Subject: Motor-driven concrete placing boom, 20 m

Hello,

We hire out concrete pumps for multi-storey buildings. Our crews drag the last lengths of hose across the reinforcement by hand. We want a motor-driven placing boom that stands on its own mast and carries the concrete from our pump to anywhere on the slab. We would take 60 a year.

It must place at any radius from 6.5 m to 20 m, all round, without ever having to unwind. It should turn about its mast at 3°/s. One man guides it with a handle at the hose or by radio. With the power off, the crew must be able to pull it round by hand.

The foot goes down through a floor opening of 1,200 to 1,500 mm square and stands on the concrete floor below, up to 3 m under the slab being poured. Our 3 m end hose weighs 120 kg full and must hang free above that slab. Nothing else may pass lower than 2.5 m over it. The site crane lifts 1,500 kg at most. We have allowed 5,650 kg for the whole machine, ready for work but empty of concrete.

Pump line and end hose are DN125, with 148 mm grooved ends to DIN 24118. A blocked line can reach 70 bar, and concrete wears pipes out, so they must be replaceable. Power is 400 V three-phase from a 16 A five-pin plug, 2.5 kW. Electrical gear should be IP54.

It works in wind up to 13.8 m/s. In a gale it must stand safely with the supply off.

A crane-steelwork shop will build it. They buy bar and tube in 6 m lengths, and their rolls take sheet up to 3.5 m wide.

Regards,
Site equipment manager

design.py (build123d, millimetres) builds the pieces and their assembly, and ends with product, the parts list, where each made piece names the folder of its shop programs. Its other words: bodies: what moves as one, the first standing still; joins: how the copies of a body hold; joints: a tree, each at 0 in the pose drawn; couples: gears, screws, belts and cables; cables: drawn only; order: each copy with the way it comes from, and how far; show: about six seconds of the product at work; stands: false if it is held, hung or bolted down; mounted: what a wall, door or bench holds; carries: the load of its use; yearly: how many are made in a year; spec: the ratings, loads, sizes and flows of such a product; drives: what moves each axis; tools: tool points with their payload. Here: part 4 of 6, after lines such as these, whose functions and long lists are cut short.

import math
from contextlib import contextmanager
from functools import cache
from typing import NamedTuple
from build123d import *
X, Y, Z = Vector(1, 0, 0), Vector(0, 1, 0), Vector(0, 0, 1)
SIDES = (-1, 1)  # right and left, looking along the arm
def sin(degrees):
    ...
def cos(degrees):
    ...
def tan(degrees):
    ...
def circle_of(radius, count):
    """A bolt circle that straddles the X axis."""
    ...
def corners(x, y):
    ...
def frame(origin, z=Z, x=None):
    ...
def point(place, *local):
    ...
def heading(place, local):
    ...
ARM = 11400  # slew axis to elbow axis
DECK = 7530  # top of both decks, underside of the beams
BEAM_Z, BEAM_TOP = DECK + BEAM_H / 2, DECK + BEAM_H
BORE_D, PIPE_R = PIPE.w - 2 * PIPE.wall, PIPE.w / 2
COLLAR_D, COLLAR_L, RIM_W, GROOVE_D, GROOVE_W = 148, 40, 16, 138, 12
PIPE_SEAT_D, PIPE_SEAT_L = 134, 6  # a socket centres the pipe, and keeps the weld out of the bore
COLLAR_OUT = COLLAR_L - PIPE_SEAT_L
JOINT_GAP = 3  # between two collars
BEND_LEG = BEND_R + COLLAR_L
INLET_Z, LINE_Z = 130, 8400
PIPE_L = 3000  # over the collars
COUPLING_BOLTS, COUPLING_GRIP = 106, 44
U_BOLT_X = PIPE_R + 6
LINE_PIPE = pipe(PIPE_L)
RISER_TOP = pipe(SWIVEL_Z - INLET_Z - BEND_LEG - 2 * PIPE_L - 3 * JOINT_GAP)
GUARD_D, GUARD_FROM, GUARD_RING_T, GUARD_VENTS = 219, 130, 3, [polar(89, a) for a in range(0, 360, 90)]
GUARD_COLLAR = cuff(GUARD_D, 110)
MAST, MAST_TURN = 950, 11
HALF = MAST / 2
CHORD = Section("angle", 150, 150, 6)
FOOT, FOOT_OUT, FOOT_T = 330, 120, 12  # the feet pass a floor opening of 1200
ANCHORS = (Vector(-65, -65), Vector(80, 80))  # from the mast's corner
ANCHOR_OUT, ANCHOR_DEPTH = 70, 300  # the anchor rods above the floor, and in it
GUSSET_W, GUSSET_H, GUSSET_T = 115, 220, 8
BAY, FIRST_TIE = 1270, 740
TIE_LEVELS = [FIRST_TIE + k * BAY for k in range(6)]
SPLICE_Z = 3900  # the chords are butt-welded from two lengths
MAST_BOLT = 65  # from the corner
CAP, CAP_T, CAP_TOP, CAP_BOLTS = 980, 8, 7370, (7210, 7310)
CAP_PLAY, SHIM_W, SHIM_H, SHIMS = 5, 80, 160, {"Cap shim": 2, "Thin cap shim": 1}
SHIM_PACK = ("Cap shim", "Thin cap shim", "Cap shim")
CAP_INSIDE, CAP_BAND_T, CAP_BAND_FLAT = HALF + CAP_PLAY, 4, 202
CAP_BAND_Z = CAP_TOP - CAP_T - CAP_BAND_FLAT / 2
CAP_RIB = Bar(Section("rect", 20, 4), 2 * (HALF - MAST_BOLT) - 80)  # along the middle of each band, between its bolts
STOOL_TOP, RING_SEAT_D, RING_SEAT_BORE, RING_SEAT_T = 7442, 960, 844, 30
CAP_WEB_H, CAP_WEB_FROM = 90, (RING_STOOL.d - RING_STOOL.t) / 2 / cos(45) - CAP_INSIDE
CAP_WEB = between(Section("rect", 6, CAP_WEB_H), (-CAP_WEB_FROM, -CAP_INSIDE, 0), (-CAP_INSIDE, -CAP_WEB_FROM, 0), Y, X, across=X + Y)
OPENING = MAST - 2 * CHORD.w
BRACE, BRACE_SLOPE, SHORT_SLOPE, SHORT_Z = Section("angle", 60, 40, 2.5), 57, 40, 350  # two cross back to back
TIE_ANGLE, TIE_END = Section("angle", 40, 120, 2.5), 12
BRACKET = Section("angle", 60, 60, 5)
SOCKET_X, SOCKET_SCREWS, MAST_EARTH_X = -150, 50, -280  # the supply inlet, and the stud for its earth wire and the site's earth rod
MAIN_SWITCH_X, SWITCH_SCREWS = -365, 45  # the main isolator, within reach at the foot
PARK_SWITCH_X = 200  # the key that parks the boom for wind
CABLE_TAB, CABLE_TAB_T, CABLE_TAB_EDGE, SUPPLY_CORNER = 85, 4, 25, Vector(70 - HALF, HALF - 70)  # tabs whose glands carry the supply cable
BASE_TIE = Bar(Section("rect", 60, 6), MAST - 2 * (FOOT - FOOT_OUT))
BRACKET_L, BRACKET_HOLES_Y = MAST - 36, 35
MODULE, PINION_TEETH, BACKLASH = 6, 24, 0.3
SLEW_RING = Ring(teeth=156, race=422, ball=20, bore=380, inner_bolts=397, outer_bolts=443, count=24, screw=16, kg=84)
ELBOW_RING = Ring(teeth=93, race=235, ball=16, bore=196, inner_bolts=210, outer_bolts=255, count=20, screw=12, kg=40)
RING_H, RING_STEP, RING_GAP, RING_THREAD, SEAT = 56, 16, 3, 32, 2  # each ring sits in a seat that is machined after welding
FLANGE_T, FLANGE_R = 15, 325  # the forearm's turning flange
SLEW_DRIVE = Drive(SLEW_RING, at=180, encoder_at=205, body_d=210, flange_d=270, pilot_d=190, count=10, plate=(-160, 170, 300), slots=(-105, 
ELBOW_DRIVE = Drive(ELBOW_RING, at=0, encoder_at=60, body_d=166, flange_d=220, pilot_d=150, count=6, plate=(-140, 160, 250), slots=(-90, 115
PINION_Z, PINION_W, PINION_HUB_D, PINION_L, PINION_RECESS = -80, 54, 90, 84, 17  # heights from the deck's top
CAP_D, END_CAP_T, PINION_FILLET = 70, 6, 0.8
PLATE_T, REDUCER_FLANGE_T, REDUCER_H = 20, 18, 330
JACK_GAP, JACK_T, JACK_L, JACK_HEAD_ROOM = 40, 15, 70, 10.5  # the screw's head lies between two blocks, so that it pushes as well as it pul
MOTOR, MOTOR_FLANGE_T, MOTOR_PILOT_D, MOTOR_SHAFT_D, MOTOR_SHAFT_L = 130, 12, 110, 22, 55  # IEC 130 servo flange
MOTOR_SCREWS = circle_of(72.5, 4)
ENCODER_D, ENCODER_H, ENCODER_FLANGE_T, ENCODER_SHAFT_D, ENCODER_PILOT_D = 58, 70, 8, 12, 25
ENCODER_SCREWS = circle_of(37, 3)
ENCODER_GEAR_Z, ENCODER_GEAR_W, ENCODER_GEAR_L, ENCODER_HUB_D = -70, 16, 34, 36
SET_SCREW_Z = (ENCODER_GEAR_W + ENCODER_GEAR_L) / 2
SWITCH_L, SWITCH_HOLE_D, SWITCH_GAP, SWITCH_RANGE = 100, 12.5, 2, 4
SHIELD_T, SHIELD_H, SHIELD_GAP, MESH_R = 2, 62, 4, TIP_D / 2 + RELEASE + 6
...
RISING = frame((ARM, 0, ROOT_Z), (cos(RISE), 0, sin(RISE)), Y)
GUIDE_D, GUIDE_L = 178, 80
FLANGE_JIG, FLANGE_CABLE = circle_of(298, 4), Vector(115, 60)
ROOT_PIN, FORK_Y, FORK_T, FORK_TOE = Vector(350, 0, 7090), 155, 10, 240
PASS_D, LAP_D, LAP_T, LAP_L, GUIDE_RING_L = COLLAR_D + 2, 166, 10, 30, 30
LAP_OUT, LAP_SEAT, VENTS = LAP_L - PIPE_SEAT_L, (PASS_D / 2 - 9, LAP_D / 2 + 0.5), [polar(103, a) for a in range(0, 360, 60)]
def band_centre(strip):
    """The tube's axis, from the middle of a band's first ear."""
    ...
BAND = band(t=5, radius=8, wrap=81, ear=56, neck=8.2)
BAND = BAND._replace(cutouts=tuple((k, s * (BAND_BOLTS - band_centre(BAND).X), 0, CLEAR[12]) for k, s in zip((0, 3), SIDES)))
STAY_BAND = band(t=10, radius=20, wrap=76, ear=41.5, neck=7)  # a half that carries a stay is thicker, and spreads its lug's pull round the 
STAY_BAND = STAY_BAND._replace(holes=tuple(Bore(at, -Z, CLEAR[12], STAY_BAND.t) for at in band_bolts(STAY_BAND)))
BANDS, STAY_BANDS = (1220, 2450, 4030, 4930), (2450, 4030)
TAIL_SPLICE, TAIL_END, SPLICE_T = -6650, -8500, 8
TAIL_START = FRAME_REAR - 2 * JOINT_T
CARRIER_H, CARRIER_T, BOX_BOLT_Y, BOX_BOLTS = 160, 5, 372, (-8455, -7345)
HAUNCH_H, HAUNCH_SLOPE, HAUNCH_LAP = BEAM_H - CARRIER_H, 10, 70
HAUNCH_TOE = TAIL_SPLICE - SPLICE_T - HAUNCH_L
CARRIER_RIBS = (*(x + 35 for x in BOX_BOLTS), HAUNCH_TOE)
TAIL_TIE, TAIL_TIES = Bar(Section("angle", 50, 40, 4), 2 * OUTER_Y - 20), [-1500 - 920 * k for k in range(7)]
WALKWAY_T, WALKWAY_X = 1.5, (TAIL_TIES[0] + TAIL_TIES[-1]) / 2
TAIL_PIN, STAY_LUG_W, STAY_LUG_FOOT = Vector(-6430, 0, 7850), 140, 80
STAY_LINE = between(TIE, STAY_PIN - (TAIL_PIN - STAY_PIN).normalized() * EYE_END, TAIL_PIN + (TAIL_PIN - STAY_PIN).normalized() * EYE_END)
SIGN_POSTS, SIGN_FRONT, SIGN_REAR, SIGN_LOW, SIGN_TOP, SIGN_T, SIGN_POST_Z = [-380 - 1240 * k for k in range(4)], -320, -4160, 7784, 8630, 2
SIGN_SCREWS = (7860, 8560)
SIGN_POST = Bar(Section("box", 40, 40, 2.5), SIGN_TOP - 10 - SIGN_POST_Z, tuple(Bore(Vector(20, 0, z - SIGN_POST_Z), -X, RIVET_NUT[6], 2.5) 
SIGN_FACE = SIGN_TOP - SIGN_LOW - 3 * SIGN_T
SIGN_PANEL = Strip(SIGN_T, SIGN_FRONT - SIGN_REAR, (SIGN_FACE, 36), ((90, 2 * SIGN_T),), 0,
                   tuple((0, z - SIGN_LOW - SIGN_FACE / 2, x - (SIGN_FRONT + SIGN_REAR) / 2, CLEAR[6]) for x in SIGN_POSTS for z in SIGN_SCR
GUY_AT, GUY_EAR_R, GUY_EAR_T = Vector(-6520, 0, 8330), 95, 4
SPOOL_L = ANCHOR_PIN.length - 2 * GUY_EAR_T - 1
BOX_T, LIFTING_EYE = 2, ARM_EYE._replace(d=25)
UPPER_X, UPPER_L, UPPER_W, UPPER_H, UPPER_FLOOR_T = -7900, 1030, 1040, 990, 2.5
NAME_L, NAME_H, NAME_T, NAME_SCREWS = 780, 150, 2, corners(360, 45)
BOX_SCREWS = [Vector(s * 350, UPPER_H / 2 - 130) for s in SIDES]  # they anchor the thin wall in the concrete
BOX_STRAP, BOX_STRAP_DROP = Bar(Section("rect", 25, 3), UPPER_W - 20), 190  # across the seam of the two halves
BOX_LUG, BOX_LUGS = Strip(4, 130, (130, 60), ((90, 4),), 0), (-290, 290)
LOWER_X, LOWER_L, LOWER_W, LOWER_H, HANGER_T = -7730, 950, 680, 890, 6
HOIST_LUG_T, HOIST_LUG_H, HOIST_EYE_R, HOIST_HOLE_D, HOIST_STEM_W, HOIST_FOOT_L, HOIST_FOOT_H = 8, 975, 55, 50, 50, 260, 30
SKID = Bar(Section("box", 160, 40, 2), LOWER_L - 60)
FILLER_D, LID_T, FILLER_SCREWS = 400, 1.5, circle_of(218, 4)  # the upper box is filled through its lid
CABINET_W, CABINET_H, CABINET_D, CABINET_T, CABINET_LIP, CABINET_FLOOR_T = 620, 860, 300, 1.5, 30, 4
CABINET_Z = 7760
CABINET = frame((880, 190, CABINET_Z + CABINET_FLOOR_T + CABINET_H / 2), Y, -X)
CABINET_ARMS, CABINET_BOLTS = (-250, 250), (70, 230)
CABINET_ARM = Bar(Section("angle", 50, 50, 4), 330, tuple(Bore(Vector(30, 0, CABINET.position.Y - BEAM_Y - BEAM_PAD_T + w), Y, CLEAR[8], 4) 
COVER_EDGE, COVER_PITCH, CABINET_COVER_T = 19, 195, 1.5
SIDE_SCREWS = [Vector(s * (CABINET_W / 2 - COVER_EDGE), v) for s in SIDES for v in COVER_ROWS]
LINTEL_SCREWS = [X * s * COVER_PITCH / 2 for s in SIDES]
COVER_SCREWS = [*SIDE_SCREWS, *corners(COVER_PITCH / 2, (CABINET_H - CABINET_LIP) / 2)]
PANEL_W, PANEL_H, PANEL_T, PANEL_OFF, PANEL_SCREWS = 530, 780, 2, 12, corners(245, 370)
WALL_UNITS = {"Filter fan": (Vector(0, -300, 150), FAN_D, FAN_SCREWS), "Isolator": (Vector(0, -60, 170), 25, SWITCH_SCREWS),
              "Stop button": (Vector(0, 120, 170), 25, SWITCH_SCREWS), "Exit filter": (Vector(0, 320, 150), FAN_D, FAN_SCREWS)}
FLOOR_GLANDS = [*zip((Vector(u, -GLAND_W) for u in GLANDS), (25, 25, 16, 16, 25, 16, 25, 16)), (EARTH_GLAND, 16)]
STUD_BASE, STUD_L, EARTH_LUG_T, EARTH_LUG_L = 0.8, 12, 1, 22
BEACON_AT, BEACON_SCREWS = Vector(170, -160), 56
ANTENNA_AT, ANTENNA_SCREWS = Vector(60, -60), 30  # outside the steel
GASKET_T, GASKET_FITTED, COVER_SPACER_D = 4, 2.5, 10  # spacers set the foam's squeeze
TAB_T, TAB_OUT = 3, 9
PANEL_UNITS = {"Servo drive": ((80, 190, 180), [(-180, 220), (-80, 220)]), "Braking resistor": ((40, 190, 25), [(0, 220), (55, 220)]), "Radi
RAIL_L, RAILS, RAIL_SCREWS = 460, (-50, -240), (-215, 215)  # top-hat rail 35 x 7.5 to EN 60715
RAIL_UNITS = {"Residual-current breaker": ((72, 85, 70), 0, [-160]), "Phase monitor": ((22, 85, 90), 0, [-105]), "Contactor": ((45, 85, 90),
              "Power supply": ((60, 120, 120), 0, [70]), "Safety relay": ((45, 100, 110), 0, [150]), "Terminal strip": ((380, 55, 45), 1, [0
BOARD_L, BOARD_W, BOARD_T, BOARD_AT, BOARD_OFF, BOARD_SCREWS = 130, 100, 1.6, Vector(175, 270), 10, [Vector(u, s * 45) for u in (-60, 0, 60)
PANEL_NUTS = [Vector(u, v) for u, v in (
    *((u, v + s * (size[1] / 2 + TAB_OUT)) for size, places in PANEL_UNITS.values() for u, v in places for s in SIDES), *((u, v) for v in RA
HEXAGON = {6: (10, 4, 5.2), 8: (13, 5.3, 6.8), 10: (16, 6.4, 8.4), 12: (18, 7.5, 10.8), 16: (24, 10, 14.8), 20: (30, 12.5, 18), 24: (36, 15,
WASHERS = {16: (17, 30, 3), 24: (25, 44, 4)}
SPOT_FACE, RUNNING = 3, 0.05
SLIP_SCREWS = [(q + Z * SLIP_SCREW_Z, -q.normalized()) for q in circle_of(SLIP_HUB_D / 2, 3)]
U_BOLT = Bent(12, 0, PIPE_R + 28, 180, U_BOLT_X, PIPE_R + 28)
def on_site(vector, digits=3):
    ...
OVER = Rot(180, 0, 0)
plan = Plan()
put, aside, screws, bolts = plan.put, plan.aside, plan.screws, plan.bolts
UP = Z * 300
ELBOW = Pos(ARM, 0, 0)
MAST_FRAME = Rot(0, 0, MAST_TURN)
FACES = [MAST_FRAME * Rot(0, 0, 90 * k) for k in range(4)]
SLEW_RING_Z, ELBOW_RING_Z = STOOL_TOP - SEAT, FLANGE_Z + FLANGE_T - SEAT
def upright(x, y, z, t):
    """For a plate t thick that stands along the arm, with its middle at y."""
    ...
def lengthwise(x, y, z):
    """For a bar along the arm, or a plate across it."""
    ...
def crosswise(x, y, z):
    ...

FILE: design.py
def out(place, length=300, way=Z):
    return heading(place, way) * length


def sideways(place):
    return [Y * math.copysign(700, place.position.Y)]


def capped(place, name="End cap"):
    """A cap and its screw on the end of a pin."""
    put(name, place, out(place, 60))
    screws("Bolt M16x30", [place * Pos(0, 0, END_CAP_T)])


def rivet_nuts(size, places, wall):
    """places lie on the wall's outer face, Z outward."""
    steps = {}
    for place in places:
        steps.setdefault(str(on_site(out(place))), (out(place, 30), []))[1].append(plan.copy(f"Rivet nut M{size}", place, crimp=wall))
    for move, copies in steps.values():
        plan.step(copies, move)


def tabbed(name, place, span, wall=None, screw="Screw M5x10"):
    """A unit on two screws; a thin wall gets rivet nuts for them."""
    holes = [place * Pos(s * span, 0, 0) for s in SIDES]
    if wall:
        rivet_nuts(5, holes, wall)
    put(name, place, out(place, 100))
    screws(screw, [hole * Pos(0, 0, TAB_T) for hole in holes])


def gland(size, place, *then):
    put(f"Gland M{size}", place, out(place, 20), *then)


def earth_stud(place, on):
    put("Earth stud", place, out(place, 20), weld=on)
    put("Earth lug", place * Pos(0, 0, STUD_BASE), out(place, 20))
    screws("Stiff nut M6", [place * Pos(0, 0, STUD_BASE + EARTH_LUG_T)], 20)


def coupled(face, downstream, body=None, ways=((), ()), swivel=None, bolts_way=(), rolled_round=False):
    """Gasket, the next length of the line, and the coupling round both. face: the last collar's end, Z downstream, X along the coupling's lugs.
    ways: the moves of each half, if it can't come straight. swivel: turns a swivel so that its running lip lies on the other body's collar.
    rolled_round: the half behind the pipe goes on first, from the front, and is rolled round its groove."""
    joint, upstream = face * Pos(0, 0, JOINT_GAP / 2), plan.collar
    put("Swivel seal" if swivel else "Coupling gasket", joint, out(joint, 40))
    own, plan.body = plan.body, body or plan.body
    first = downstream(face * Pos(0, 0, JOINT_GAP))
    plan.body = own
    halves = [(joint, ways[0], {}), (joint * Rot(0, 0, 180), ways[1], {})]
    if rolled_round:
        halves = [(halves[1][0], ways[0], {"turn": {"at": on_site(joint.position), "axis": on_site(heading(joint, Z)), "angle": 180}}), halves[0]]
    for half, way, words in halves:
        gripped = [c for c in (upstream, first) if c in plan.bodies[own]]
        parts = [plan.copy("Swivel half", half * swivel, clamp=gripped), plan.copy("Thrust ring", half * swivel)] if swivel else [plan.copy("Coupling half", half, clamp=gripped)]
        plan.step(parts, *(way or [out(half, 200, Y)]), **words)
    bolts("Bolt M12x65", [joint * frame((s * COUPLING_BOLTS, COUPLING_GRIP / 2, 0), Y, Z) for s in SIDES], COUPLING_GRIP, lambda bolt: bolts_way, lambda nut: ways[1])
    plan.body = body or own


def spool(name, bar, *moves, dress=lambda face, tube: None):
    """A pipe with a collar welded to each end; dress puts on what the collars would shut out."""

    def lay(face):
        with aside(f"{name} {len(plan.places.get(name, ())) + 1}", *moves):
            tube = put(name, face * Pos(0, 0, COLLAR_OUT))
            dress(face, tube)
            first = put("Collar", face * Pos(0, 0, COLLAR_L) * OVER, -out(face, 60), weld=tube)
            plan.collar = put("Collar", face * Pos(0, 0, COLLAR_OUT + bar.length - PIPE_SEAT_L), out(face, 60), weld=tube)
        return first

    return lay


def line_bend(place, *moves, name="Line bend"):
    def lay(face):
        plan.collar = put(name, place, *moves)
        return plan.collar

    return lay


def strap(place, t, then=lambda nut: ()):
    """A U-bolt round a pipe along Z, through a seat t thick on its -Y side."""
    put("U-bolt", place * frame((U_BOLT_X, -U_BOLT.lead, 0), Z, Y), out(place, 200, Y))
    screws("Stiff nut M12", [place * frame((s * U_BOLT_X, -PIPE_R - t, 0), -Y, Z) for s in SIDES], 100, then)


def build_mast():
    corner_frames = [face * Pos(-HALF, -HALF, 0) for face in FACES]
    feet = [plan.copy("Foot plate", corner) for corner in corner_frames]
    plan.step(feet)
    lower, upper = [], []
    for k, (face, corner) in enumerate(zip(FACES, corner_frames)):
        put("Base tie", face * lengthwise(-BASE_TIE.length / 2, BASE_TIE.section.w / 2 - HALF, BASE_TIE.section.h / 2), UP, weld=[feet[k], feet[(k + 1) % 4]])
        lower.append(put("Lower chord", corner * Pos(0, 0, FOOT_T), UP, weld=feet[k]))
        upper.append(put("Upper chord", corner * Pos(0, 0, SPLICE_Z), UP, weld=lower[k]))
        for place in (frame((GUSSET_T, 0, FOOT_T), -X, -Y), frame((0, 0, FOOT_T), Y, -X)):
            put("Foot gusset", corner * place, out(corner * place, 200, X), weld=[feet[k], lower[k]])
    ties = []
    for level, z in enumerate(TIE_LEVELS):
        ties = [put("Mast tie", face * lengthwise(TIE_END - HALF, CHORD.wall - HALF, z - TIE_ANGLE.h / 2), Z * 8000) for face in FACES]
        if level:
            tab = MAST_FRAME * Pos(SUPPLY_CORNER + Z * (z - TIE_ANGLE.h / 2 + TIE_ANGLE.wall)) * Rot(0, 0, -90)
            put("Cable tab", tab, Z * 8000, weld=ties[2:])
            gland(25, tab * Pos(0, 0, CABLE_TAB_T))
        bolts("Bolt M20x35", [face * frame((s * (HALF - MAST_BOLT), -HALF, z), -Y, X) for face in FACES for s in SIDES], CHORD.wall + TIE_ANGLE.wall)
        if level % 2 == 0:
            put("Riser bracket", MAST_FRAME * lengthwise(-BRACKET_L / 2, PIPE_R, z - TIE_ANGLE.h / 2 + TIE_ANGLE.wall), Z * 8000, weld=ties[1::2])
    bays = [("Short brace", SHORT_SLOPE, SHORT_Z), *(("Mast brace", BRACE_SLOPE, z + BAY / 2) for z in TIE_LEVELS[:-1])]
    for k, face in enumerate(FACES):
        crossed = [()] * len(bays)
        for turn in (180, 0):  # the inner braces, then those that cross them
            copies = []
            for (name, slope, z), other in zip(bays, crossed):
                rise = OPENING / 2 * tan(slope)
                start = frame((-OPENING / 2, 0, -rise - BRACE.w / 2 / cos(slope)), (cos(slope), 0, sin(slope)), (-sin(slope), 0, cos(slope)))
                ends = ((k + turn // 180) % 4, z - rise), ((k + 1 - turn // 180) % 4, z + rise)
                chords = [(lower if height < SPLICE_Z else upper)[i] for i, height in ends]
                copies.append(plan.copy(name, face * Pos(0, CHORD.wall / 2 - HALF, z) * Rot(0, 0, turn) * start, weld=[*chords, *other]))
            plan.step(copies, -out(face, 300, Y))
            crossed = [(copy,) for copy in copies]
    anchors = [corner * Pos(q) for corner in corner_frames for q in ANCHORS]
    screws("Anchor stud M24", [a * Pos(0, 0, ANCHOR_OUT) for a in anchors], ANCHOR_OUT + 10)  # bonded into the floor; 45 kN is allowed for a foot's lift without wind, and they must still be sized with it

    def from_above(place):
        """The inner ones come down the middle of the mast."""
        at = Vector(place.position.X, place.position.Y)
        return (-at * 0.4, Z * 8000) if at.length < HALF / cos(45) else ()

    screws("Washer M24", [a * Pos(0, 0, FOOT_T) for a in anchors], 70, from_above)
    for k in (0, 1):  # the second locks the first
        screws("Nut M24", [a * Pos(0, 0, FOOT_T + WASHERS[24][2] + k * HEXAGON[24][2]) for a in anchors], 70, from_above)
    tabbed("Supply inlet", INLET, SOCKET_SCREWS)
    tabbed("Isolator", MAIN_SWITCH, SWITCH_SCREWS)
    tabbed("Park switch", PARK_SWITCH, SWITCH_SCREWS)
    earth_stud(MAST_EARTH, "Riser bracket-1")


def bracket_z(level):
    return TIE_LEVELS[level] - TIE_ANGLE.h / 2 + TIE_ANGLE.wall + BRACKET_HOLES_Y


INLET, MAIN_SWITCH, PARK_SWITCH, MAST_EARTH = (MAST_FRAME * frame((x, PIPE_R, bracket_z(0)), -Y, X) for x in (SOCKET_X, MAIN_SWITCH_X, PARK_SWITCH_X, MAST_EARTH_X))


def build_riser():
    z, aside_then_up = INLET_Z + BEND_LEG, (Z * 40, -out(MAST_FRAME, 40, Y), Z * 8000)
    line_bend(MAST_FRAME * frame(Z * z, -Z, Y), -out(MAST_FRAME, 300, Y), Z * 8000)(None)
    for name, bar in (("Line pipe", LINE_PIPE), ("Line pipe", LINE_PIPE), ("Riser top", RISER_TOP)):
        coupled(MAST_FRAME * Pos(0, 0, z), spool(name, bar, *aside_then_up))
        z += JOINT_GAP + bar.length + 2 * COLLAR_OUT
    for level in (0, 2, 4):
        strap(MAST_FRAME * Pos(0, 0, bracket_z(level)) * Rot(0, 0, 180), BRACKET.wall)


def satellite(axis, ring, angle):
    """The frame of a gear that stands on a deck in mesh with a ring, X outward."""
    return axis * Rot(0, 0, angle) * Pos(ring.centres, 0, DECK)


def in_mesh(ring, ring_turn, angle):
    pitch = 360 / PINION_TEETH
    return Rot(0, 0, (pitch / 2 + (angle - ring_turn) * ring.teeth / PINION_TEETH) % pitch)


def hang_ring(joint, ring, place, outer_body, screw):
    plan.step([plan.copy(f"{joint} inner ring", place[1]), plan.copy(f"{joint} gear ring", place[0], outer_body)], -UP)
    screws(screw, [place[1] * Pos(q + Z * (RING_STEP + SPOT_FACE)) * OVER for q in circle_of(ring.inner_bolts, ring.count)])

def fit_drive(joint, axis, kit, ring_turn, under_deck):
    """Servo motor, reducer and pinion on a plate that slides, the absolute encoder that keeps the angle while they are out of mesh, and the pan under both gears."""
    ring = kit.ring
    drive, turn, own = satellite(axis, ring, kit.at), in_mesh(ring, ring_turn, kit.at), plan.body
    pinion, rotor, sensor = (f"{joint.lower()} {part}" for part in ("pinion", "rotor", "encoder"))
    put("Jack screw", drive * frame((kit.plate[1] + JACK_GAP + JACK_T, 0, PLATE_T / 2), X), UP)
    put(f"{joint} drive plate", drive, -out(drive, 20, X), UP)
    screws("Washer M16", [drive * Pos(q + Z * PLATE_T) for q in kit.plate_screws])
    screws("Bolt M16x40", [drive * Pos(q + Z * (PLATE_T + WASHERS[16][2])) for q in kit.plate_screws])
    reducer = drive * Pos(0, 0, PLATE_T)
    parts = [plan.copy(f"{joint} reducer housing", reducer), plan.copy(f"{joint} reducer output", reducer * turn, pinion), plan.copy(f"{joint} reducer input", reducer, rotor)]
    plan.step(parts, UP * 1.5)
    screws("Screw M12x35", [reducer * Pos(q + Z * REDUCER_FLANGE_T) for q in kit.reducer_screws])
    motor = reducer * Pos(0, 0, REDUCER_H)
    parts = [plan.copy(f"{joint} motor", motor), plan.copy(f"{joint} motor rotor", motor, rotor)]
    if kit is SLEW_DRIVE:
        parts.append(plan.copy("Brake release", motor))
    plan.step(parts, Z * 100)
    screws("Screw M8x25", [motor * Pos(q + Z * MOTOR_FLANGE_T) for q in MOTOR_SCREWS])
    plan.body = pinion
    put("Pinion", drive * turn * Pos(0, 0, PINION_Z), -UP)
    capped(drive * turn * Pos(0, 0, PINION_Z + PINION_RECESS) * OVER)
    plan.body = own
    encoder, turn = satellite(axis, ring, kit.encoder_at), in_mesh(ring, ring_turn, kit.encoder_at)
    plan.step([plan.copy("Encoder", encoder), plan.copy("Encoder shaft", encoder * turn, sensor)], UP)
    screws("Screw M5x20", [encoder * Pos(q + Z * ENCODER_FLANGE_T) for q in ENCODER_SCREWS])
    plan.body = sensor
    put("Encoder gear", encoder * turn * Pos(0, 0, ENCODER_GEAR_Z), -UP)
    screws("Set screw M6x12", [encoder * turn * frame((ENCODER_SHAFT_D / 2 - 1 + 12, 0, ENCODER_GEAR_Z + SET_SCREW_Z), X)])
    plan.body = own
    floor = under_deck * Pos(0, 0, -GUARD_POST.length - SHIELD_T)
    with aside(f"{joint.lower()} pan", -UP):
        bottom = put(f"{joint} guard floor", floor)
        put(f"{joint} mesh guard", floor * frame((kit.gear.X + MESH_R + SHIELD_T, 0, SHIELD_T + mesh_guard(kit).width / 2), -X, Y), UP, weld=bottom)
    screws("Button screw M6x10", [floor * Pos(q) * OVER for q in guard_posts(kit)])


def dress_deck(joint, axis, kit, under_deck, deck):
    """What is welded to a deck for its drive: jack blocks on top, the ring's guard and the pan's posts below."""
    for x in (0, JACK_T + JACK_HEAD_ROOM):
        put("Jack block", satellite(axis, kit.ring, kit.at) * lengthwise(kit.plate[1] + JACK_GAP + x, 0, 0), UP, weld=deck)
    put(f"{joint} guard", under_deck * Pos(0, 0, -SHIELD_H) * Rot(0, 0, ring_guard(kit).angle / 2 - 90), -UP, weld=deck)
    plan.step([plan.copy("Guard post", under_deck * Pos(q - Z * GUARD_POST.length), weld=deck) for q in guard_posts(kit)], -UP)


def lock_nuts(place, t, to_face=70):
    """One on each side of the wall that a switch stands in; to_face: the way to run the front one off."""
    screws("Lock nut M12", [place], 80)
    screws("Lock nut M12", [place * Pos(0, 0, -t) * OVER], to_face)


def sign_post(x, beam):
    post = put("Sign post", frame((x, SIGN_POST.section.w / 2 - INNER_Y, SIGN_POST_Z), Z, -Y), UP, weld=beam)
    rivet_nuts(6, [frame((x, -INNER_Y, z), -Y) for z in SIGN_SCREWS], post)


UNDER_TURNTABLE, UNDER_TIP = Pos(0, 0, DECK - DECK_T) * Rot(0, 0, SLEW_DRIVE.middle), ELBOW * Pos(0, 0, DECK - TIP_DECK_T) * Rot(0, 0, ELBOW_DRIVE.middle)
SLIP_RING = Pos(0, 0, SLIP_Z)


def build_turntable():
    with aside("turntable", Z * 1000):
        deck = put("Turntable deck", Pos(0, 0, DECK) * OVER)
        dress_deck("Slew", Pos(), SLEW_DRIVE, UNDER_TURNTABLE, deck)
        beams = [put("Side beam", frame((FRAME_REAR, s * SIDE_Y, BEAM_Z), X, -Y * s), UP, weld=deck) for s in SIDES]
        front = put("Front beam", crosswise(FRAME_FRONT - FRONT_BEAM.section.w / 2, -INNER_Y, BEAM_Z), UP, weld=[deck, *beams])
        put("Arm pad", lengthwise(FRAME_FRONT, 0, BEAM_Z), X * 300, weld=front)
        put("Slip ring stay", SLIP_RING * Pos(0, 0, SLIP_TAB_Z - (SLIP_PIN_L + SLIP_TAB_T) / 2), UP, weld=front)
        put("Cross beam", crosswise(FRAME_REAR + 140, -INNER_Y, BEAM_Z), UP, weld=beams)
        sign_post(SIGN_POSTS[0], beams[0])
        inner = []
        for s, beam in zip(SIDES, beams):
            rivet_nuts(6, [frame((HOOD_X + end * HOOD_SCREWS, s * INNER_Y, HOOD_SCREW_Z), -Y * s) for end in SIDES], beam)
            plan.step([plan.copy("Hole plug", frame((x, s * OUTER_Y, BEAM_Z), Y * s), press=beam) for x in SIDE_PLUGS], Y * s * 30)
            put("Side beam cap", lengthwise(FRAME_FRONT, s * SIDE_Y, BEAM_Z), X * 300, weld=beam)
            put("Joint plate", lengthwise(FRAME_REAR - JOINT_T, s * SIDE_Y, BEAM_Z), -X * 300, weld=beam)
            legs = []
            for place in (Pos(0, s * SIDE_Y, 0) * Rot(0, 0, a) for a in (0, 180)):
                foot = put("Tower foot", place * TOWER_FOOT.place, UP, weld=beam)
                legs.append(put("Tower leg", place * TOWER_LEG.place, UP, weld=foot))
            put("Tower cap", Pos(0, s * SIDE_Y, LEG_TOP), UP, weld=legs)
            put("Tower cheek", upright(0, s * (OUTER_Y + CHEEK_T / 2), CHEEK_LOW, CHEEK_T), Y * s * 300, weld=legs)
            inner.append(put("Tower cheek", upright(0, s * (INNER_Y - CHEEK_T / 2), CHEEK_LOW, CHEEK_T), Z * 500, weld=legs))
        head = put("Head beam", crosswise(0, CHEEK_T - INNER_Y, HEAD_BEAM_Z), Z * 500, weld=inner)
        put("Cable bracket", Pos(0, 0, HEAD_BEAM_Z), X * 300, weld=head)
        for at, size in TOWER_CABLES:
            gland(size, Pos(at + Z * (HEAD_BEAM_Z + CABLE_TAB_T)), Vector(120, -80), Z * 2500)
        hang_ring("Slew", SLEW_RING, (MAST_FRAME * Pos(0, 0, SLEW_RING_Z), Pos(0, 0, SLEW_RING_Z)), "mast", "Screw M16x70")
        fit_drive("Slew", Pos(), SLEW_DRIVE, MAST_TURN, UNDER_TURNTABLE)
        with aside("slew hood", Z * 800):
            hood = put("Slew hood", frame((HOOD_X, 0, HOOD_TOP), -Z, Y))
            for s in SIDES:
                put("Hood end", frame((HOOD_X + s * (HOOD_L / 2 - SLEW_HOOD.t), 0, HOOD_TOP - SLEW_HOOD.t - HOOD_END_H / 2), X * s, Y), X * s * 100, weld=hood)
        screws("Button screw M6x10", [frame((HOOD_X + q.X, q.Y, HOOD_SCREW_Z), -Y * math.copysign(1, q.Y)) for q in corners(HOOD_SCREWS, INNER_Y - SLEW_HOOD.t)])
        plan.body = "mast"
        with aside("mast cap", -UP):
            cap = put("Cap plate", MAST_FRAME * Pos(0, 0, CAP_TOP - CAP_T))
            bands = [put("Cap band", face * frame((0, -CAP_INSIDE, CAP_BAND_Z), -Y, -Z), -UP, weld=cap) for face in FACES]
            for k, face in enumerate(FACES):
                put("Cap web", face * Pos(0, 0, CAP_TOP - CAP_T - CAP_WEB_H / 2) * CAP_WEB.place, -UP, weld=[cap, bands[k], bands[k - 1]])
                rib = frame((-CAP_RIB.length / 2, -CAP_INSIDE - CAP_BAND_T - CAP_RIB.section.h / 2, CAP_BAND_Z), X, Z)
                put("Cap rib", face * rib, -out(face, 100, Y), weld=bands[k])
            stool = put("Ring stool", Pos(0, 0, CAP_TOP), UP, weld=cap)
            put("Ring seat", MAST_FRAME * Pos(0, 0, STOOL_TOP - RING_SEAT_T), UP, weld=stool)
        screws("Screw M16x55", [MAST_FRAME * Pos(q + Z * (STOOL_TOP - RING_SEAT_T)) * OVER for q in circle_of(SLEW_RING.outer_bolts, SLEW_RING.count)])
    for face in FACES:
        for s in SIDES:
            y = HALF
            for name in SHIM_PACK:
                put(name, face * frame((s * (HALF - MAST_BOLT), -y, sum(CAP_BOLTS) / 2), -Y, X), -out(face, s * 150, X), -Z * 195, -out(face, 300, Y))
                y += SHIMS[name]
    bolts("Bolt M20x45", [face * frame((s * (HALF - MAST_BOLT), -CAP_INSIDE - CAP_BAND_T, z), -Y, X) for z in CAP_BOLTS[::-1] for face in FACES for s in SIDES], CHORD.wall + CAP_PLAY + CAP_BAND_T,
          nuts_then=lambda nut: (out(nut, 60), Z * (TIE_LEVELS[-1] + TIE_ANGLE.h / 2 + 30 - nut.position.Z), out(nut, 120), Z * (-BAY / 2 - TIE_ANGLE.h / 2 - 30), out(nut, 1500, X)))
    plan.step([plan.copy("Slip ring hub", SLIP_RING), plan.copy("Slip ring case", SLIP_RING, "arm")], Z * 600, X * 1000)
    screws("Set screw M8x25", [SLIP_RING * frame(at + inward * (SLIP_HUB_D / 2 - PIPE_R - 25), -inward) for at, inward in SLIP_SCREWS], then=lambda screw: (out(screw, 50), Z * 600, X * 1000))
    plan.body = "arm"
    put("Slip ring pin", SLIP_RING * Pos(SLIP_TAB_X, 0, SLIP_TAB_Z - SLIP_PIN_L), -Z * 30, Y * 150, Z * 300, X * 1000)
    bolts("Screw M8x35", [SLIP_RING * Pos(SLIP_TAB_X, 0, SLIP_TAB_Z + SLIP_TAB_T)], SLIP_TAB_T + SLIP_PIN_L, nuts_then=lambda nut: (Y * 150, Z * 300, X * 1000))


def eye_plates(start, tube):
    """On both sides of a tie, centred on its pin. start: the tie's end, Z along it."""
    across = heading(start.inverse(), Y)
    lean = (TIE.w + EYE_PLATE_T) / 2 * across.Z / across.X
    places = [start * frame((s * TIE.w / 2, 0, EYE_END + s * lean), X * s, Z) for s in SIDES]
    return [put("Eye plate", place, out(place, 20), weld=tube) for place in places]


def pin_sleeve(pin, side, *welded):
    put("Pin sleeve", frame(pin + Y * side * (INNER_Y + 0.5), Y * side), Y * side * 200, weld=welded)


def tie_pin(pin, side):
    place = frame(pin + Y * side * (OUTER_Y + CHEEK_T + PIN_HEAD), -Y * side)
    put("Tie pin", place, Y * side * 200)
    put("Pin spacer", place * Pos(0, 0, PIN_HEAD + PIN_L - PIN_NOSE), out(place, 60))
    capped(place * Pos(0, 0, PIN_HEAD + PIN_L))


def tie_cap(start, tube):
    put("Tie cap", start * Pos(0, 0, -TUBE_CAP_T), -out(start, 20), weld=tube)


def build_tail():
    with aside("tail", -X * 300):
        beams = [plan.copy("Tail beam", frame((TAIL_SPLICE, s * INNER_Y, BEAM_Z), X, -Z * s)) for s in SIDES]
        plan.step(beams)
        carriers, inner = [], []
        for s, beam in zip(SIDES, beams):
            put("Joint plate", lengthwise(TAIL_START, s * SIDE_Y, BEAM_Z), X * 300, weld=beam)
            splice = put("Splice plate", lengthwise(TAIL_SPLICE - SPLICE_T, s * SIDE_Y, BEAM_Z), -X * 300, weld=beam)
            carriers.append(put("Ballast carrier", frame((TAIL_END, s * INNER_Y, DECK + CARRIER_H / 2), X, -Z * s), -X * 300, weld=splice))
            for x in CARRIER_RIBS:
                put("Carrier rib", lengthwise(x, s * (SIDE_Y + CARRIER_T / 2), DECK + CARRIER_H / 2), Y * s * 150, weld=carriers[-1])
            web = put("Haunch web", upright(HAUNCH_TOE, s * (INNER_Y + CARRIER_T / 2), DECK + CARRIER_H, CARRIER_T), UP, weld=[carriers[-1], splice])
            put("Haunch strap", Pos(HAUNCH_TOE - 2 * CARRIER_T * tan(HAUNCH_SLOPE / 2) - HAUNCH_LAP / 2, s * SIDE_Y, DECK + CARRIER_H), UP, weld=[carriers[-1], web, beam])
            put("Stay lug", upright(TAIL_PIN.X, s * (OUTER_Y + CHEEK_T / 2), DECK, CHEEK_T), Y * s * 300, weld=beam)
            inner.append(put("Stay lug", upright(TAIL_PIN.X, s * (INNER_Y - CHEEK_T / 2), DECK, CHEEK_T), UP, weld=beam))
        ties = [plan.copy("Tail tie", frame((x - TAIL_TIE.section.w / 2, -TAIL_TIE.length / 2, DECK), Y, X), weld=beams if x > TAIL_SPLICE else carriers) for x in TAIL_TIES]
        plan.step(ties, -UP)
        put("Walkway", Pos(WALKWAY_X, 0, DECK), Z * 500, weld=ties + beams)
        for x in SIGN_POSTS[1:]:
            sign_post(x, beams[0])
        cross = put("Head beam", crosswise(GUY_AT.X, CHEEK_T - INNER_Y, BEAM_TOP - TIE.h / 2), UP, weld=inner)
        for s in SIDES:
            put("Guy ear", upright(GUY_AT.X, s * (ANCHOR_PIN.length - GUY_EAR_T) / 2, BEAM_TOP, GUY_EAR_T), UP, weld=cross)
        put("Guy spool", frame(GUY_AT - Y * SPOOL_L / 2, Y), UP)
        put("Anchor pin", frame(GUY_AT - Y * ANCHOR_PIN.length / 2, Y), Y * 300)
        for s in SIDES:
            capped(frame(GUY_AT + Y * s * ANCHOR_PIN.length / 2, Y * s))
    bolts("Bolt M16x40", [lengthwise(FRAME_REAR, s * SIDE_Y, BEAM_Z) * Pos(q) for s in SIDES for q in JOINT_BOLTS], 2 * JOINT_T)
    for s in SIDES:
        with aside(f"tail stay {s + 2}", UP):
            line = Pos(0, s * SIDE_Y, 0) * STAY_LINE.place
            upper = put("Tail stay", line)
            foot = line * Pos(0, 0, STAY_LINE.length) * OVER
            lower = put("Tail stay", foot, out(line), weld=upper)
            tie_cap(line, upper)
            pin_sleeve(STAY_PIN, s, upper, *eye_plates(line, upper))
            pin_sleeve(TAIL_PIN, s, lower, *eye_plates(foot, lower))
        tie_pin(STAY_PIN, s)
        tie_pin(TAIL_PIN, s)
    sign = frame(((SIGN_FRONT + SIGN_REAR) / 2, -INNER_Y - SIGN_T, SIGN_LOW + SIGN_FACE / 2), Y, Z)
    put("Sign panel", sign, Z * 2000)
    screws("Button screw M6x10", [sign * Pos(u, v, 0) * OVER for _, u, v, _ in SIGN_PANEL.cutouts])


def box_walls(name, x, width, z, floor):
    right = put(name, frame((x, -width / 2, z), Y, X), UP, weld=floor)
    return right, put(name, frame((x, width / 2, z), -Y, -X), UP, weld=[floor, right])


def hang_lower_ballast():
    top = DECK - HANGER_T
    low = top - LOWER_H
    with aside("lower ballast", -UP):
        floor = put("Lower floor", Pos(LOWER_X, 0, low - UPPER_FLOOR_T))
        put("Hoist lug", upright(LOWER_X, 0, low, HOIST_LUG_T), UP, weld=floor)
        walls = box_walls("Lower half", LOWER_X, LOWER_W, low + LOWER_H / 2, floor)
        hanger = put("Hanger frame", Pos(LOWER_X, 0, top), UP, weld=walls)
        for s, wall in zip(SIDES, walls):
            put("Skid", lengthwise(LOWER_X - SKID.length / 2, s * LOWER_W / 4, low - UPPER_FLOOR_T - SKID.section.h / 2), -UP, weld=floor)
            for end in SIDES:
                put("Hanger gusset", frame((LOWER_X + end * LOWER_L / 2, s * 250 - 2 * end, top), Y * end, X * end), X * end * 300, weld=[wall, hanger])
        plan.step([plan.copy("Lower ballast", Pos(LOWER_X, 0, low), rests=floor)], in_place="poured")
    bolts("Bolt M16x35", [Pos(x, s * BOX_BOLT_Y, top) * OVER for x in BOX_BOLTS for s in SIDES], HANGER_T + CARRIER_T, nuts_then=sideways)


def set_upper_ballast():
    low = DECK + CARRIER_H + UPPER_FLOOR_T
    top = low + UPPER_H
    with aside("upper ballast", UP):
        floor = put("Upper floor", Pos(UPPER_X, 0, low - UPPER_FLOOR_T))
        walls = box_walls("Upper half", UPPER_X, UPPER_W, low + UPPER_H / 2, floor)
        spreader = put("Spreader", frame((UPPER_X, 0, top), -Z, Y), UP, weld=walls)
        lid, filler = put("Upper lid", Pos(UPPER_X, 0, top), UP, weld=[*walls, spreader]), Pos(UPPER_X, 0, top + LID_T)
        rivet_nuts(6, [filler * Pos(q) for q in FILLER_SCREWS], lid)
        for s, wall in zip(SIDES, walls):
            for x in BOX_LUGS:
                put("Box lug", frame((UPPER_X + x, s * (UPPER_W / 2 + BOX_LUG.t), top + LID_T - BOX_LUG.flats[0] / 2), -Y * s, Z), Y * s * 300, weld=wall)
            put("Lifting eye", frame((UPPER_X + s * (UPPER_L + LIFTING_EYE.d) / 2, -LIFTING_EYE.radius, top - EYE_LAP), -X, Z), X * s * 300, weld=walls)
            put("Box strap", frame((UPPER_X + s * (UPPER_L + BOX_STRAP.section.h) / 2, -BOX_STRAP.length / 2, top - BOX_STRAP_DROP), Y, Z), X * s * 300, weld=walls)
        for s in SIDES:
            plate = frame((UPPER_X, s * UPPER_W / 2, low + UPPER_H / 2), Y * s, X)
            put("Name plate", plate, Y * s * 100)
            for holes, t in ((NAME_SCREWS, NAME_T), ([Vector(q.X, s * q.Y) for q in BOX_SCREWS], 0)):
                bolts("Button screw M8x16", [plate * Pos(q + Z * t) for q in holes], t + BOX_T, nuts_then=lambda nut: (Vector(UPPER_X, s * FILLER_D / 3, top - 2 * EYE_LAP) - point(nut, 0, 0, 35), UP))
        plan.step([plan.copy("Upper ballast", Pos(UPPER_X, 0, low), rests=floor)], in_place="poured")
        put("Filler cover", filler, UP)
        screws("Button screw M6x10", [filler * Pos(q + Z * LID_T) for q in FILLER_SCREWS])
    bolts("Bolt M16x35", [Pos(x, s * BOX_BOLT_Y, low) for x in BOX_BOLTS for s in SIDES], UPPER_FLOOR_T + CARRIER_T, nuts_then=sideways)


def stop_face(side):
    """The face of a stop lug that the striker comes to, at the striker's height."""
    return ELBOW * Rot(0, 0, side * STOP_AT) * frame((0, side * (STRIKER_W / 2 + BUFFER_L), STOP_Z), -Y * side, X)


def switch_axis(side, radius):
    """A place on the axis of an elbow switch, Z outward."""
    return stop_face(side) * frame((radius, 0, SWITCH_LEAD), X, Z)


def elbow_switch(side):
    return switch_axis(side, STRIKER_R + SWITCH_GAP)


BRAKE = ELBOW * frame((-BRAKE_X, 0, BRAKE_Z), -X, -Y)


def tip_side(side, beam):
    """Its four lengths and the diaphragms between them. Gives the lengths."""
    lengths, before = [], []
    for name, x in zip(("Rear tip side", "Strut seat", "Leg seat", "Tip side"), TIP_SIDE_FROM):
        place = ELBOW * frame((x, side * FLANK_Y, BEAM_Z), X, -Y * side)
        if lengths:
            before = [put("Diaphragm", place * Pos(0, 0, -DIAPHRAGM_T), Y * side * 300, weld=lengths[-1])]
        lengths.append(put(name, place, Y * side * 300, weld=before + [beam] * (ARM + x < BEAM_END)))
    return lengths


def weld_tip(beam):
    """The tip frame, its deck and the post. Gives the two bulkheads that the top chords land on."""
    cap = put("Beam cap", lengthwise(BEAM_END, 0, BEAM_Z), X * 300, weld=beam)
    sides = [tip_side(s, beam) for s in SIDES]
    flanks = [lengths[-1] for lengths in sides]
    deck = put("Tip deck", ELBOW * Pos(0, 0, DECK) * OVER, -UP, weld=[beam, *sides[0][1:], *sides[1][1:]])
    dress_deck("Elbow", ELBOW, ELBOW_DRIVE, UNDER_TIP, deck)
    put("Brake lug", BRAKE, -UP, weld=deck)
    put("Tip nose", ELBOW * frame((NOSE_X + NOSE_LEAD + NOSE_R + NOSE_T, 0, BEAM_Z), -X, -Y), X * 300, weld=flanks)
    legs, struts, bulkheads = [], [], []
    for s, (rear, strut_seat, leg_seat, flank) in zip(SIDES, sides):
        bulkheads.append(put("Bulkhead", lengthwise(TIP_FROM - BULKHEAD_T, s * LANDING_Y, BEAM_Z), Y * s * 300, weld=[rear, beam]))
        stop = put("Stop lug", ELBOW * Rot(0, 0, s * STOP_AT) * upright(0, s * (STRIKER_W / 2 + BUFFER_L + STOP_T / 2), DECK - TIP_DECK_T, STOP_T), -UP, weld=deck)
        put("Switch tab", switch_axis(s, SWITCH_TAB_R) * Pos(-SWITCH_LEAD, 0, 0), -UP, weld=stop)
        legs.append(put("Post leg", ELBOW * Pos(0, s * FLANK_Y, 0) * POST_LEG.place, Y * s * 300, weld=leg_seat))
        struts.append(put("Post strut", ELBOW * Pos(0, s * FLANK_Y, 0) * POST_STRUT.place, Y * s * 300, weld=strut_seat))
        for x in COVER_POSTS:
            post = put("Cover post", ELBOW * frame((x, s * (COVER_Y - COVER_POST.section.w / 2), BEAM_TOP), Z, Y * s), Y * s * 300, weld=flank)
            rivet_nuts(6, [ELBOW * frame((x, s * COVER_Y, COVER_SCREW_Z), Y * s)], post)
    up_leg = heading(POST_LEG.place, Z)
    back = put("Post back", ELBOW * frame((POST_HEEL, 0, BEAM_TOP), up_leg.cross(Y), up_leg), up_leg * 1100, weld=[*legs, cap])
    web = put("Post web", ELBOW * Pos(0, 0, POST_WEB_Z), X * 300, weld=[*legs, back])
    head = put("Post head", ELBOW * Pos(0, 0, POST_TOP), UP, weld=[*legs, *struts, back])
    put("Kingpin", ELBOW * Pos(0, 0, KINGPIN_Z), UP, weld=[web, head])
    return bulkheads

def weld_arm():
    root = put("Root beam", lengthwise(BEAM_START, 0, BEAM_Z))
    tip = put("Tip beam", lengthwise(BEAM_START + BEAM_L, 0, BEAM_Z), X * 300, weld=root)
    put("Root plate", lengthwise(BEAM_START - ROOT_PLATE_T, 0, BEAM_Z), -X * 300, weld=root)
    for beam, start, places in ((root, BEAM_START, ROOT_DRAINS), (tip, BEAM_START + BEAM_L, TIP_DRAINS)):
        plan.step([plan.copy("Drain boss", Pos(start + x, 0, DECK - BEAM.wall), weld=beam) for x in places], -UP)
    for k, x in enumerate(STANDS):
        beam = root if x < BEAM_START + BEAM_L else tip
        foot = put("Beam pad", Pos(x, 0, BEAM_TOP), UP, weld=beam)
        post = put("Stand post", Pos(x, 0, BEAM_TOP + BEAM_PAD_T), UP, weld=foot)
        put("Saddle", Pos(x, 0, LINE_Z - PIPE_R - SADDLE_T), UP, weld=post)
        for way in (way for stand, way in STAND_BRACES if stand == k):
            toward = Pos(x, 0, BEAM_TOP) * Rot(0, 0, way)
            pad = put("Beam pad", toward * Pos(STAND_BRACE_FOOT, 0, 0), UP, weld=beam)
            put("Stand brace", toward * STAND_BRACE.place, Y * 300, weld=[pad, post])
    for u in CABINET_ARMS:
        pad = put("Beam pad", frame((CABINET.position.X - u, BEAM_Y, BEAM_Z), Y, X), Y * 300, weld=root)
        put("Cabinet arm", frame((CABINET.position.X - u - 30, BEAM_Y + BEAM_PAD_T, CABINET_Z), Y, X), Y * 300, weld=pad)
    bars = [put("Step bar", crosswise(x, STEP_Y - STEP_BAR.length, DECK - STEP.h / 2), -UP, weld=root) for x in STEP_BARS]
    for x, bar in zip(STEP_BARS, bars):
        put("Step cap", crosswise(x, STEP_Y, DECK - STEP.h / 2), Y * 100, weld=bar)
    put("Step rail", frame((STEP_BARS[0] + STEP.w / 2, STEP_Y - STEP_RAIL_IN, DECK - STEP.h - STEP_RAIL.section.h / 2), -X, Y), -UP, weld=bars)
    chords = {}
    for s, word, landing in zip(SIDES, ("Right", "Left"), weld_tip(tip)):
        sideways = Y * s * 400
        for x in ARM_EYES:
            pad = put("Beam pad", frame((x, s * BEAM_Y, BEAM_TOP - 2 * BEAM.wall - BEAM_PAD_L / 2), Y * s, Z), sideways, weld=tip)
            put("Arm eye", frame((x - ARM_EYE.radius, s * (BEAM_Y + BEAM_PAD_T + ARM_EYE.d / 2), BEAM_TOP - EYE_LAP), Y, Z), sideways, weld=pad)
        node = put("Node", lengthwise(NODE_X, s * FLANK_Y, BEAM_Z), sideways, weld=[root, tip])
        rear, _ = (put("Bulkhead", lengthwise(x, s * LANDING_Y, BEAM_Z), sideways, weld=[node, beam]) for x, beam in ((NODE_X - BULKHEAD_T, root), (NODE_X + NODE.length, tip)))
        diagonal = put(f"{word} diagonal", DIAGONAL[s].place, UP, weld=rear)
        outer = put(f"{word} chord tip", CHORD_TIP[s].place, UP, weld=landing)
        inner = put("Chord root", CHORD_LINE[s].place * Rot(0, 0, 90 - 90 * s), UP, weld=outer)
        chords[s] = inner, outer
        put(f"{word} truss post", TRUSS_POST[s].place, sideways - X * 20, weld=[node, outer])
        put(f"{word} web strut", WEB_STRUT[s].place, out(DIAGONAL[s].place, 100) + out(CHORD_LINE[s].place, 100), sideways, weld=[diagonal, inner])
        tie_cap(CHORD_LINE[s].place, inner)
        tie_cap(DIAGONAL[s].place, diagonal)
        pin_sleeve(CHORD_PIN, s, inner, *eye_plates(CHORD_LINE[s].place, inner))
        pin_sleeve(DIAGONAL_PIN, s, diagonal)
    for k, (name, tie) in enumerate((("Root cross tie", ROOT_CROSS_TIE), ("Tip cross tie", TIP_CROSS_TIE))):
        put(name, tie.place, out(tie.place, 300, -Y) if heading(tie.place, Y).Z < 0 else out(tie.place, 300, Y), weld=[chords[s][k] for s in SIDES])
    line = CHORD_LINE[-1].place
    holders = [plan.copy("Conduit holder", line * Pos(0, 0, z), weld=chords[-1][z > CHORD_L]) for z in HOLDERS]
    plan.step(holders, UP)
    last, mouths = [], {}
    for k in (1, 0):
        through = [h for h, z in zip(holders, HOLDERS) if z // CONDUIT.length == k]
        last = [put("Conduit", line * Pos(-CONDUIT_OUT, CONDUIT_UP, k * CONDUIT.length), -out(line, (k + 1) * CONDUIT.length), weld=through + last)]
        mouths[last[0]] = line * Pos(-CONDUIT_OUT, CONDUIT_UP, 2 * k * CONDUIT.length) * Rot(180 * (1 - k), 0, 0)
    for tube, mouth in mouths.items():
        put("Conduit bush", mouth, out(mouth, 40), press=tube)


JUNCTION = frame((ARM + JUNCTION_X, -FLANK_OUT, BEAM_Z), -Y, X)
HORN = frame((HORN_X, 0, DECK), -Z, -Y)
ANCHOR_PIN_PLACE = ANCHOR_PIN_AT + X * ARM


def build_elbow():
    ring = ELBOW * Pos(0, 0, ELBOW_RING_Z)
    hang_ring("Elbow", ELBOW_RING, (ring, ring), "forearm", "Screw M12x65")
    fit_drive("Elbow", ELBOW, ELBOW_DRIVE, 0, UNDER_TIP)
    for s in SIDES:
        put("Buffer", stop_face(s) * Pos(BUFFER_R, 0, 0), out(stop_face(s), 40))
        put("Limit switch", elbow_switch(s), out(elbow_switch(s), 40))
        lock_nuts(switch_axis(s, SWITCH_TAB_R + SWITCH_TAB_T), SWITCH_TAB_T, 22)
    tabbed("Junction box", JUNCTION, JUNCTION_SCREWS, "Tip side-1")
    tabbed("Horn", HORN, HORN_SCREWS)
    plan.body = "forearm"
    with aside("fork", -UP):
        flange = put("Turning flange", ELBOW * Pos(0, 0, FLANGE_Z))
        put("Guide sleeve", ELBOW * Pos(0, 0, FLANGE_Z - GUIDE_L), -UP, weld=flange)
        striker = put("Striker", ELBOW * Pos(0, 0, FLANGE_Z - STRIKER_T), -UP, weld=flange)
        put("Striker pad", ELBOW * Pos(BUFFER_R, 0, FLANGE_Z), UP, weld=striker)
        put("Striker pad", ELBOW * Pos(BUFFER_R, 0, FLANGE_Z - STRIKER_T) * OVER, -UP, weld=striker)
        gland(16, ELBOW * Pos(FLANGE_CABLE + Z * FLANGE_Z) * OVER)
        for s in SIDES:
            put("Fork cheek", upright(ARM, s * (FORK_Y + FORK_T / 2), FLANGE_Z, FORK_T), -UP, weld=flange)
    screws("Screw M12x35", [ELBOW * Pos(q + Z * FLANGE_Z) * OVER for q in circle_of(ELBOW_RING.outer_bolts, ELBOW_RING.count)])
    with aside("stay anchor", UP):
        tube = put("Anchor sleeve", ELBOW * Pos(0, 0, ANCHOR_Z + BUSH_FLANGE))
        yokes = [put("Anchor yoke", ELBOW * Pos(0, 0, z), UP, weld=tube) for z in YOKE_LEVELS]
        for s in SIDES:
            put("Anchor ear", upright(ARM, s * (EAR_Y + EAR_T / 2), ANCHOR_Z, EAR_T), Y * s * 100, weld=yokes)
        put("Anchor bush", ELBOW * Pos(0, 0, ANCHOR_Z), -Z * 100, press=tube)
        put("Anchor bush", ELBOW * Pos(0, 0, ANCHOR_Z + ANCHOR_L + 2 * BUSH_FLANGE) * OVER, Z * 100, press=tube)
    plan.body = "arm"
    capped(ELBOW * Pos(0, 0, KINGPIN_Z + KINGPIN_L), "Kingpin cap")
    shoe = BRAKE * Pos(0, 0, FLANGE_R - BRAKE_X)
    bar = shoe * Pos(0, 0, BRAKE_SHOE.length)
    put("Brake shoe", shoe, out(BRAKE, 40), -UP)
    screws("Thin nut M12", [BRAKE * Pos(s * BRAKE_BOLTS, 0, BRAKE_LUG_T) for s in SIDES])  # they lock the bolts at the springs' fitted length
    put("Brake bar", bar, -UP)
    stacks = [bar * Pos(s * BRAKE_BOLTS, 0, BRAKE_BAR_T) for s in SIDES]
    screws("Disc springs", stacks)
    screws("Bolt M12x55", [stack * Pos(0, 0, STACK_FITTED) for stack in stacks])


def build_arm():
    with aside("main arm", X * 400):
        weld_arm()
        build_elbow()
    for s in SIDES:  # the ties are pinned while the arm hangs in the crane, and its root is bolted last
        tie_pin(CHORD_PIN, s)
        tie_pin(DIAGONAL_PIN, s)
    screws("Bolt M16x30", [lengthwise(BEAM_START, 0, BEAM_Z) * Pos(q) for q in ROOT_SCREWS])


PANEL = CABINET * Pos(0, 0, PANEL_OFF)
PANEL_FACE = PANEL * Pos(0, 0, PANEL_T)
BOARD = PANEL * Pos(BOARD_AT + Z * BOARD_OFF)
CABINET_FLOOR = CABINET * frame((0, -CABINET_H / 2 - CABINET_FLOOR_T, 0), Y, X)
CABINET_ROOF = CABINET * frame((0, CABINET_H / 2, 0), Y, X)
FLOOR_EARTH = CABINET_FLOOR * Pos(-60, -190, CABINET_FLOOR_T) * Rot(0, 0, 180)
COVER_EARTH = CABINET * frame((-100, -250, CABINET_D + GASKET_FITTED), -Z, -Y)
ARM_EARTH = frame((CABINET.position.X - CABINET_ARMS[0] - 30, CABINET.position.Y + 290, CABINET_Z - 28), -X, -Y)


def build_cabinet():
    with aside("cabinet", Y * 500):
        body = put("Cabinet body", CABINET)
        floor = put("Cabinet floor", CABINET_FLOOR, -UP, weld=body)
        roof = put("Cabinet roof", CABINET_ROOF, UP, weld=body)
        rivet_nuts(5, [CABINET * Pos(q + Z * CABINET_D) for q in SIDE_SCREWS], body)
        earth_stud(FLOOR_EARTH, floor)
        for s, plate in zip(SIDES, (floor, roof)):
            face = CABINET * Pos(0, s * (CABINET_H - CABINET_LIP) / 2, CABINET_D)
            lintel = put("Cabinet lintel", face * Pos(0, 0, -CABINET_T), Y * 100, weld=[body, plate])
            rivet_nuts(5, [face * Pos(q) for q in LINTEL_SCREWS], lintel)
        plan.step([plan.copy("Standoff M5x12", CABINET * Pos(q), press=body) for q in PANEL_SCREWS], -Y * 30)
        plan.step([plan.copy(f"Gland M{size}", CABINET_FLOOR * Pos(at) * OVER) for at, size in FLOOR_GLANDS], -Z * 50)
        for name, (q, _, span) in WALL_UNITS.items():
            tabbed(name, CABINET * frame(q + X * CABINET_W / 2, X, Y), span, body)
        tabbed("Beacon", CABINET_ROOF * Pos(BEACON_AT + Z * CABINET_T), BEACON_SCREWS, roof)
        tabbed("Antenna", CABINET_ROOF * Pos(ANTENNA_AT + Z * CABINET_T), ANTENNA_SCREWS, roof)
    bolts("Button screw M8x20", [CABINET_FLOOR * Pos(u, -w, CABINET_FLOOR_T) for u in CABINET_ARMS for w in CABINET_BOLTS], CABINET_FLOOR_T + CABINET_ARM.section.wall)
    earth_stud(ARM_EARTH, "Cabinet arm-1")
    with aside("panel", Y * 500):
        panel = put("Mounting panel", PANEL)
        plan.step([plan.copy("Standoff M3x10", PANEL * Pos(BOARD_AT + q), press=panel) for q in BOARD_SCREWS], -Y * 30)
        rivet_nuts(4, [PANEL_FACE * Pos(q) for q in PANEL_NUTS], panel)
        rails = [put("Rail", PANEL_FACE * Pos(0, v), Y * 50) for v in RAILS]
        screws("Pan screw M4x6", [PANEL_FACE * Pos(u, v, 1) for v in RAILS for u in RAIL_SCREWS])
        for name, (_, rail, places) in RAIL_UNITS.items():
            for u in places:
                put(name, PANEL_FACE * Pos(u, RAILS[rail]), out(PANEL, RAIL_L, X), clamp=rails[rail])
        for name, (size, places) in PANEL_UNITS.items():
            for u, v in places:
                put(name, PANEL_FACE * Pos(u, v) * Rot(0, 0, 90), Y * 250)
                screws("Pan screw M4x8", [PANEL_FACE * Pos(u, v + s * (size[1] / 2 + TAB_OUT), TAB_T) for s in SIDES])
        put("Controller board", BOARD, Y * 250)
        screws("Pan screw M3x6", [BOARD * Pos(q + Z * BOARD_T) for q in BOARD_SCREWS])
    screws("Screw M5x10", [PANEL_FACE * Pos(q) for q in PANEL_SCREWS])
    front = CABINET * Pos(0, -CABINET_FLOOR_T / 2, CABINET_D)
    put("Cabinet gasket", front * Pos(0, 0, (GASKET_FITTED - GASKET_T) / 2), Y * 100)
    screws("Cover spacer", [CABINET * Pos(q + Z * CABINET_D) for q in COVER_SCREWS])
    with aside("cover", Y * 100):
        earth_stud(COVER_EARTH, put("Cabinet cover", front * Pos(0, 0, GASKET_FITTED)))
    screws("Screw M5x10", [CABINET * Pos(q + Z * (CABINET_D + GASKET_FITTED + CABINET_COVER_T)) for q in COVER_SCREWS])


def pipe_guard(face, pipe_copy):
    guard = put("Pipe guard", face * Pos(0, 0, GUARD_FROM), X * PIPE_L)
    for end in (face * Pos(0, 0, GUARD_FROM) * OVER, face * Pos(0, 0, PIPE_L - GUARD_FROM)):
        ring = put("Guard ring", end, out(end, 150), weld=[guard, pipe_copy])
        put("Guard collar", end * Pos(0, 0, GUARD_RING_T - GUARD_COLLAR.length), out(end, 250), weld=ring)


def wear_pipe(group, name, bar, count, lap, guides):
    """A pipe that slides into its casing from the apex. lap: the face of its lap ring, Z along the pipe; guides: how far along their rings lie. Gives its collar."""
    way = out(lap, count * bar.length + 100)
    with aside(group, -way):
        last, tubes = put("Lap ring", lap), []
        for k in range(count):
            last = put(name, lap * Pos(0, 0, LAP_OUT + k * bar.length), out(lap, 100), weld=last)
            tubes.append(last)
        for z in guides:
            put("Guide ring", lap * Pos(0, 0, z - GUIDE_RING_L / 2), way, weld=tubes[int((z - LAP_OUT) // bar.length)])
        return put("Collar", lap * Pos(0, 0, LAP_OUT + count * bar.length - PIPE_SEAT_L), out(lap, 60), weld=last)


def chain_lug(place, others):
    put("Chain lug", place, out(place, 100, Y), weld=others)


UPPER_BANDS = {s: ("Stay band", STAY_BAND, "Bolt M12x35") if s in STAY_BANDS else ("Band", BAND, "Bolt M12x30") for s in BANDS}


def band_frame(strip, s, turn):
    return RISING * Pos(0, 0, s) * Rot(0, 0, turn) * frame((0, 0, 0), Y, X) * Pos(-band_centre(strip))
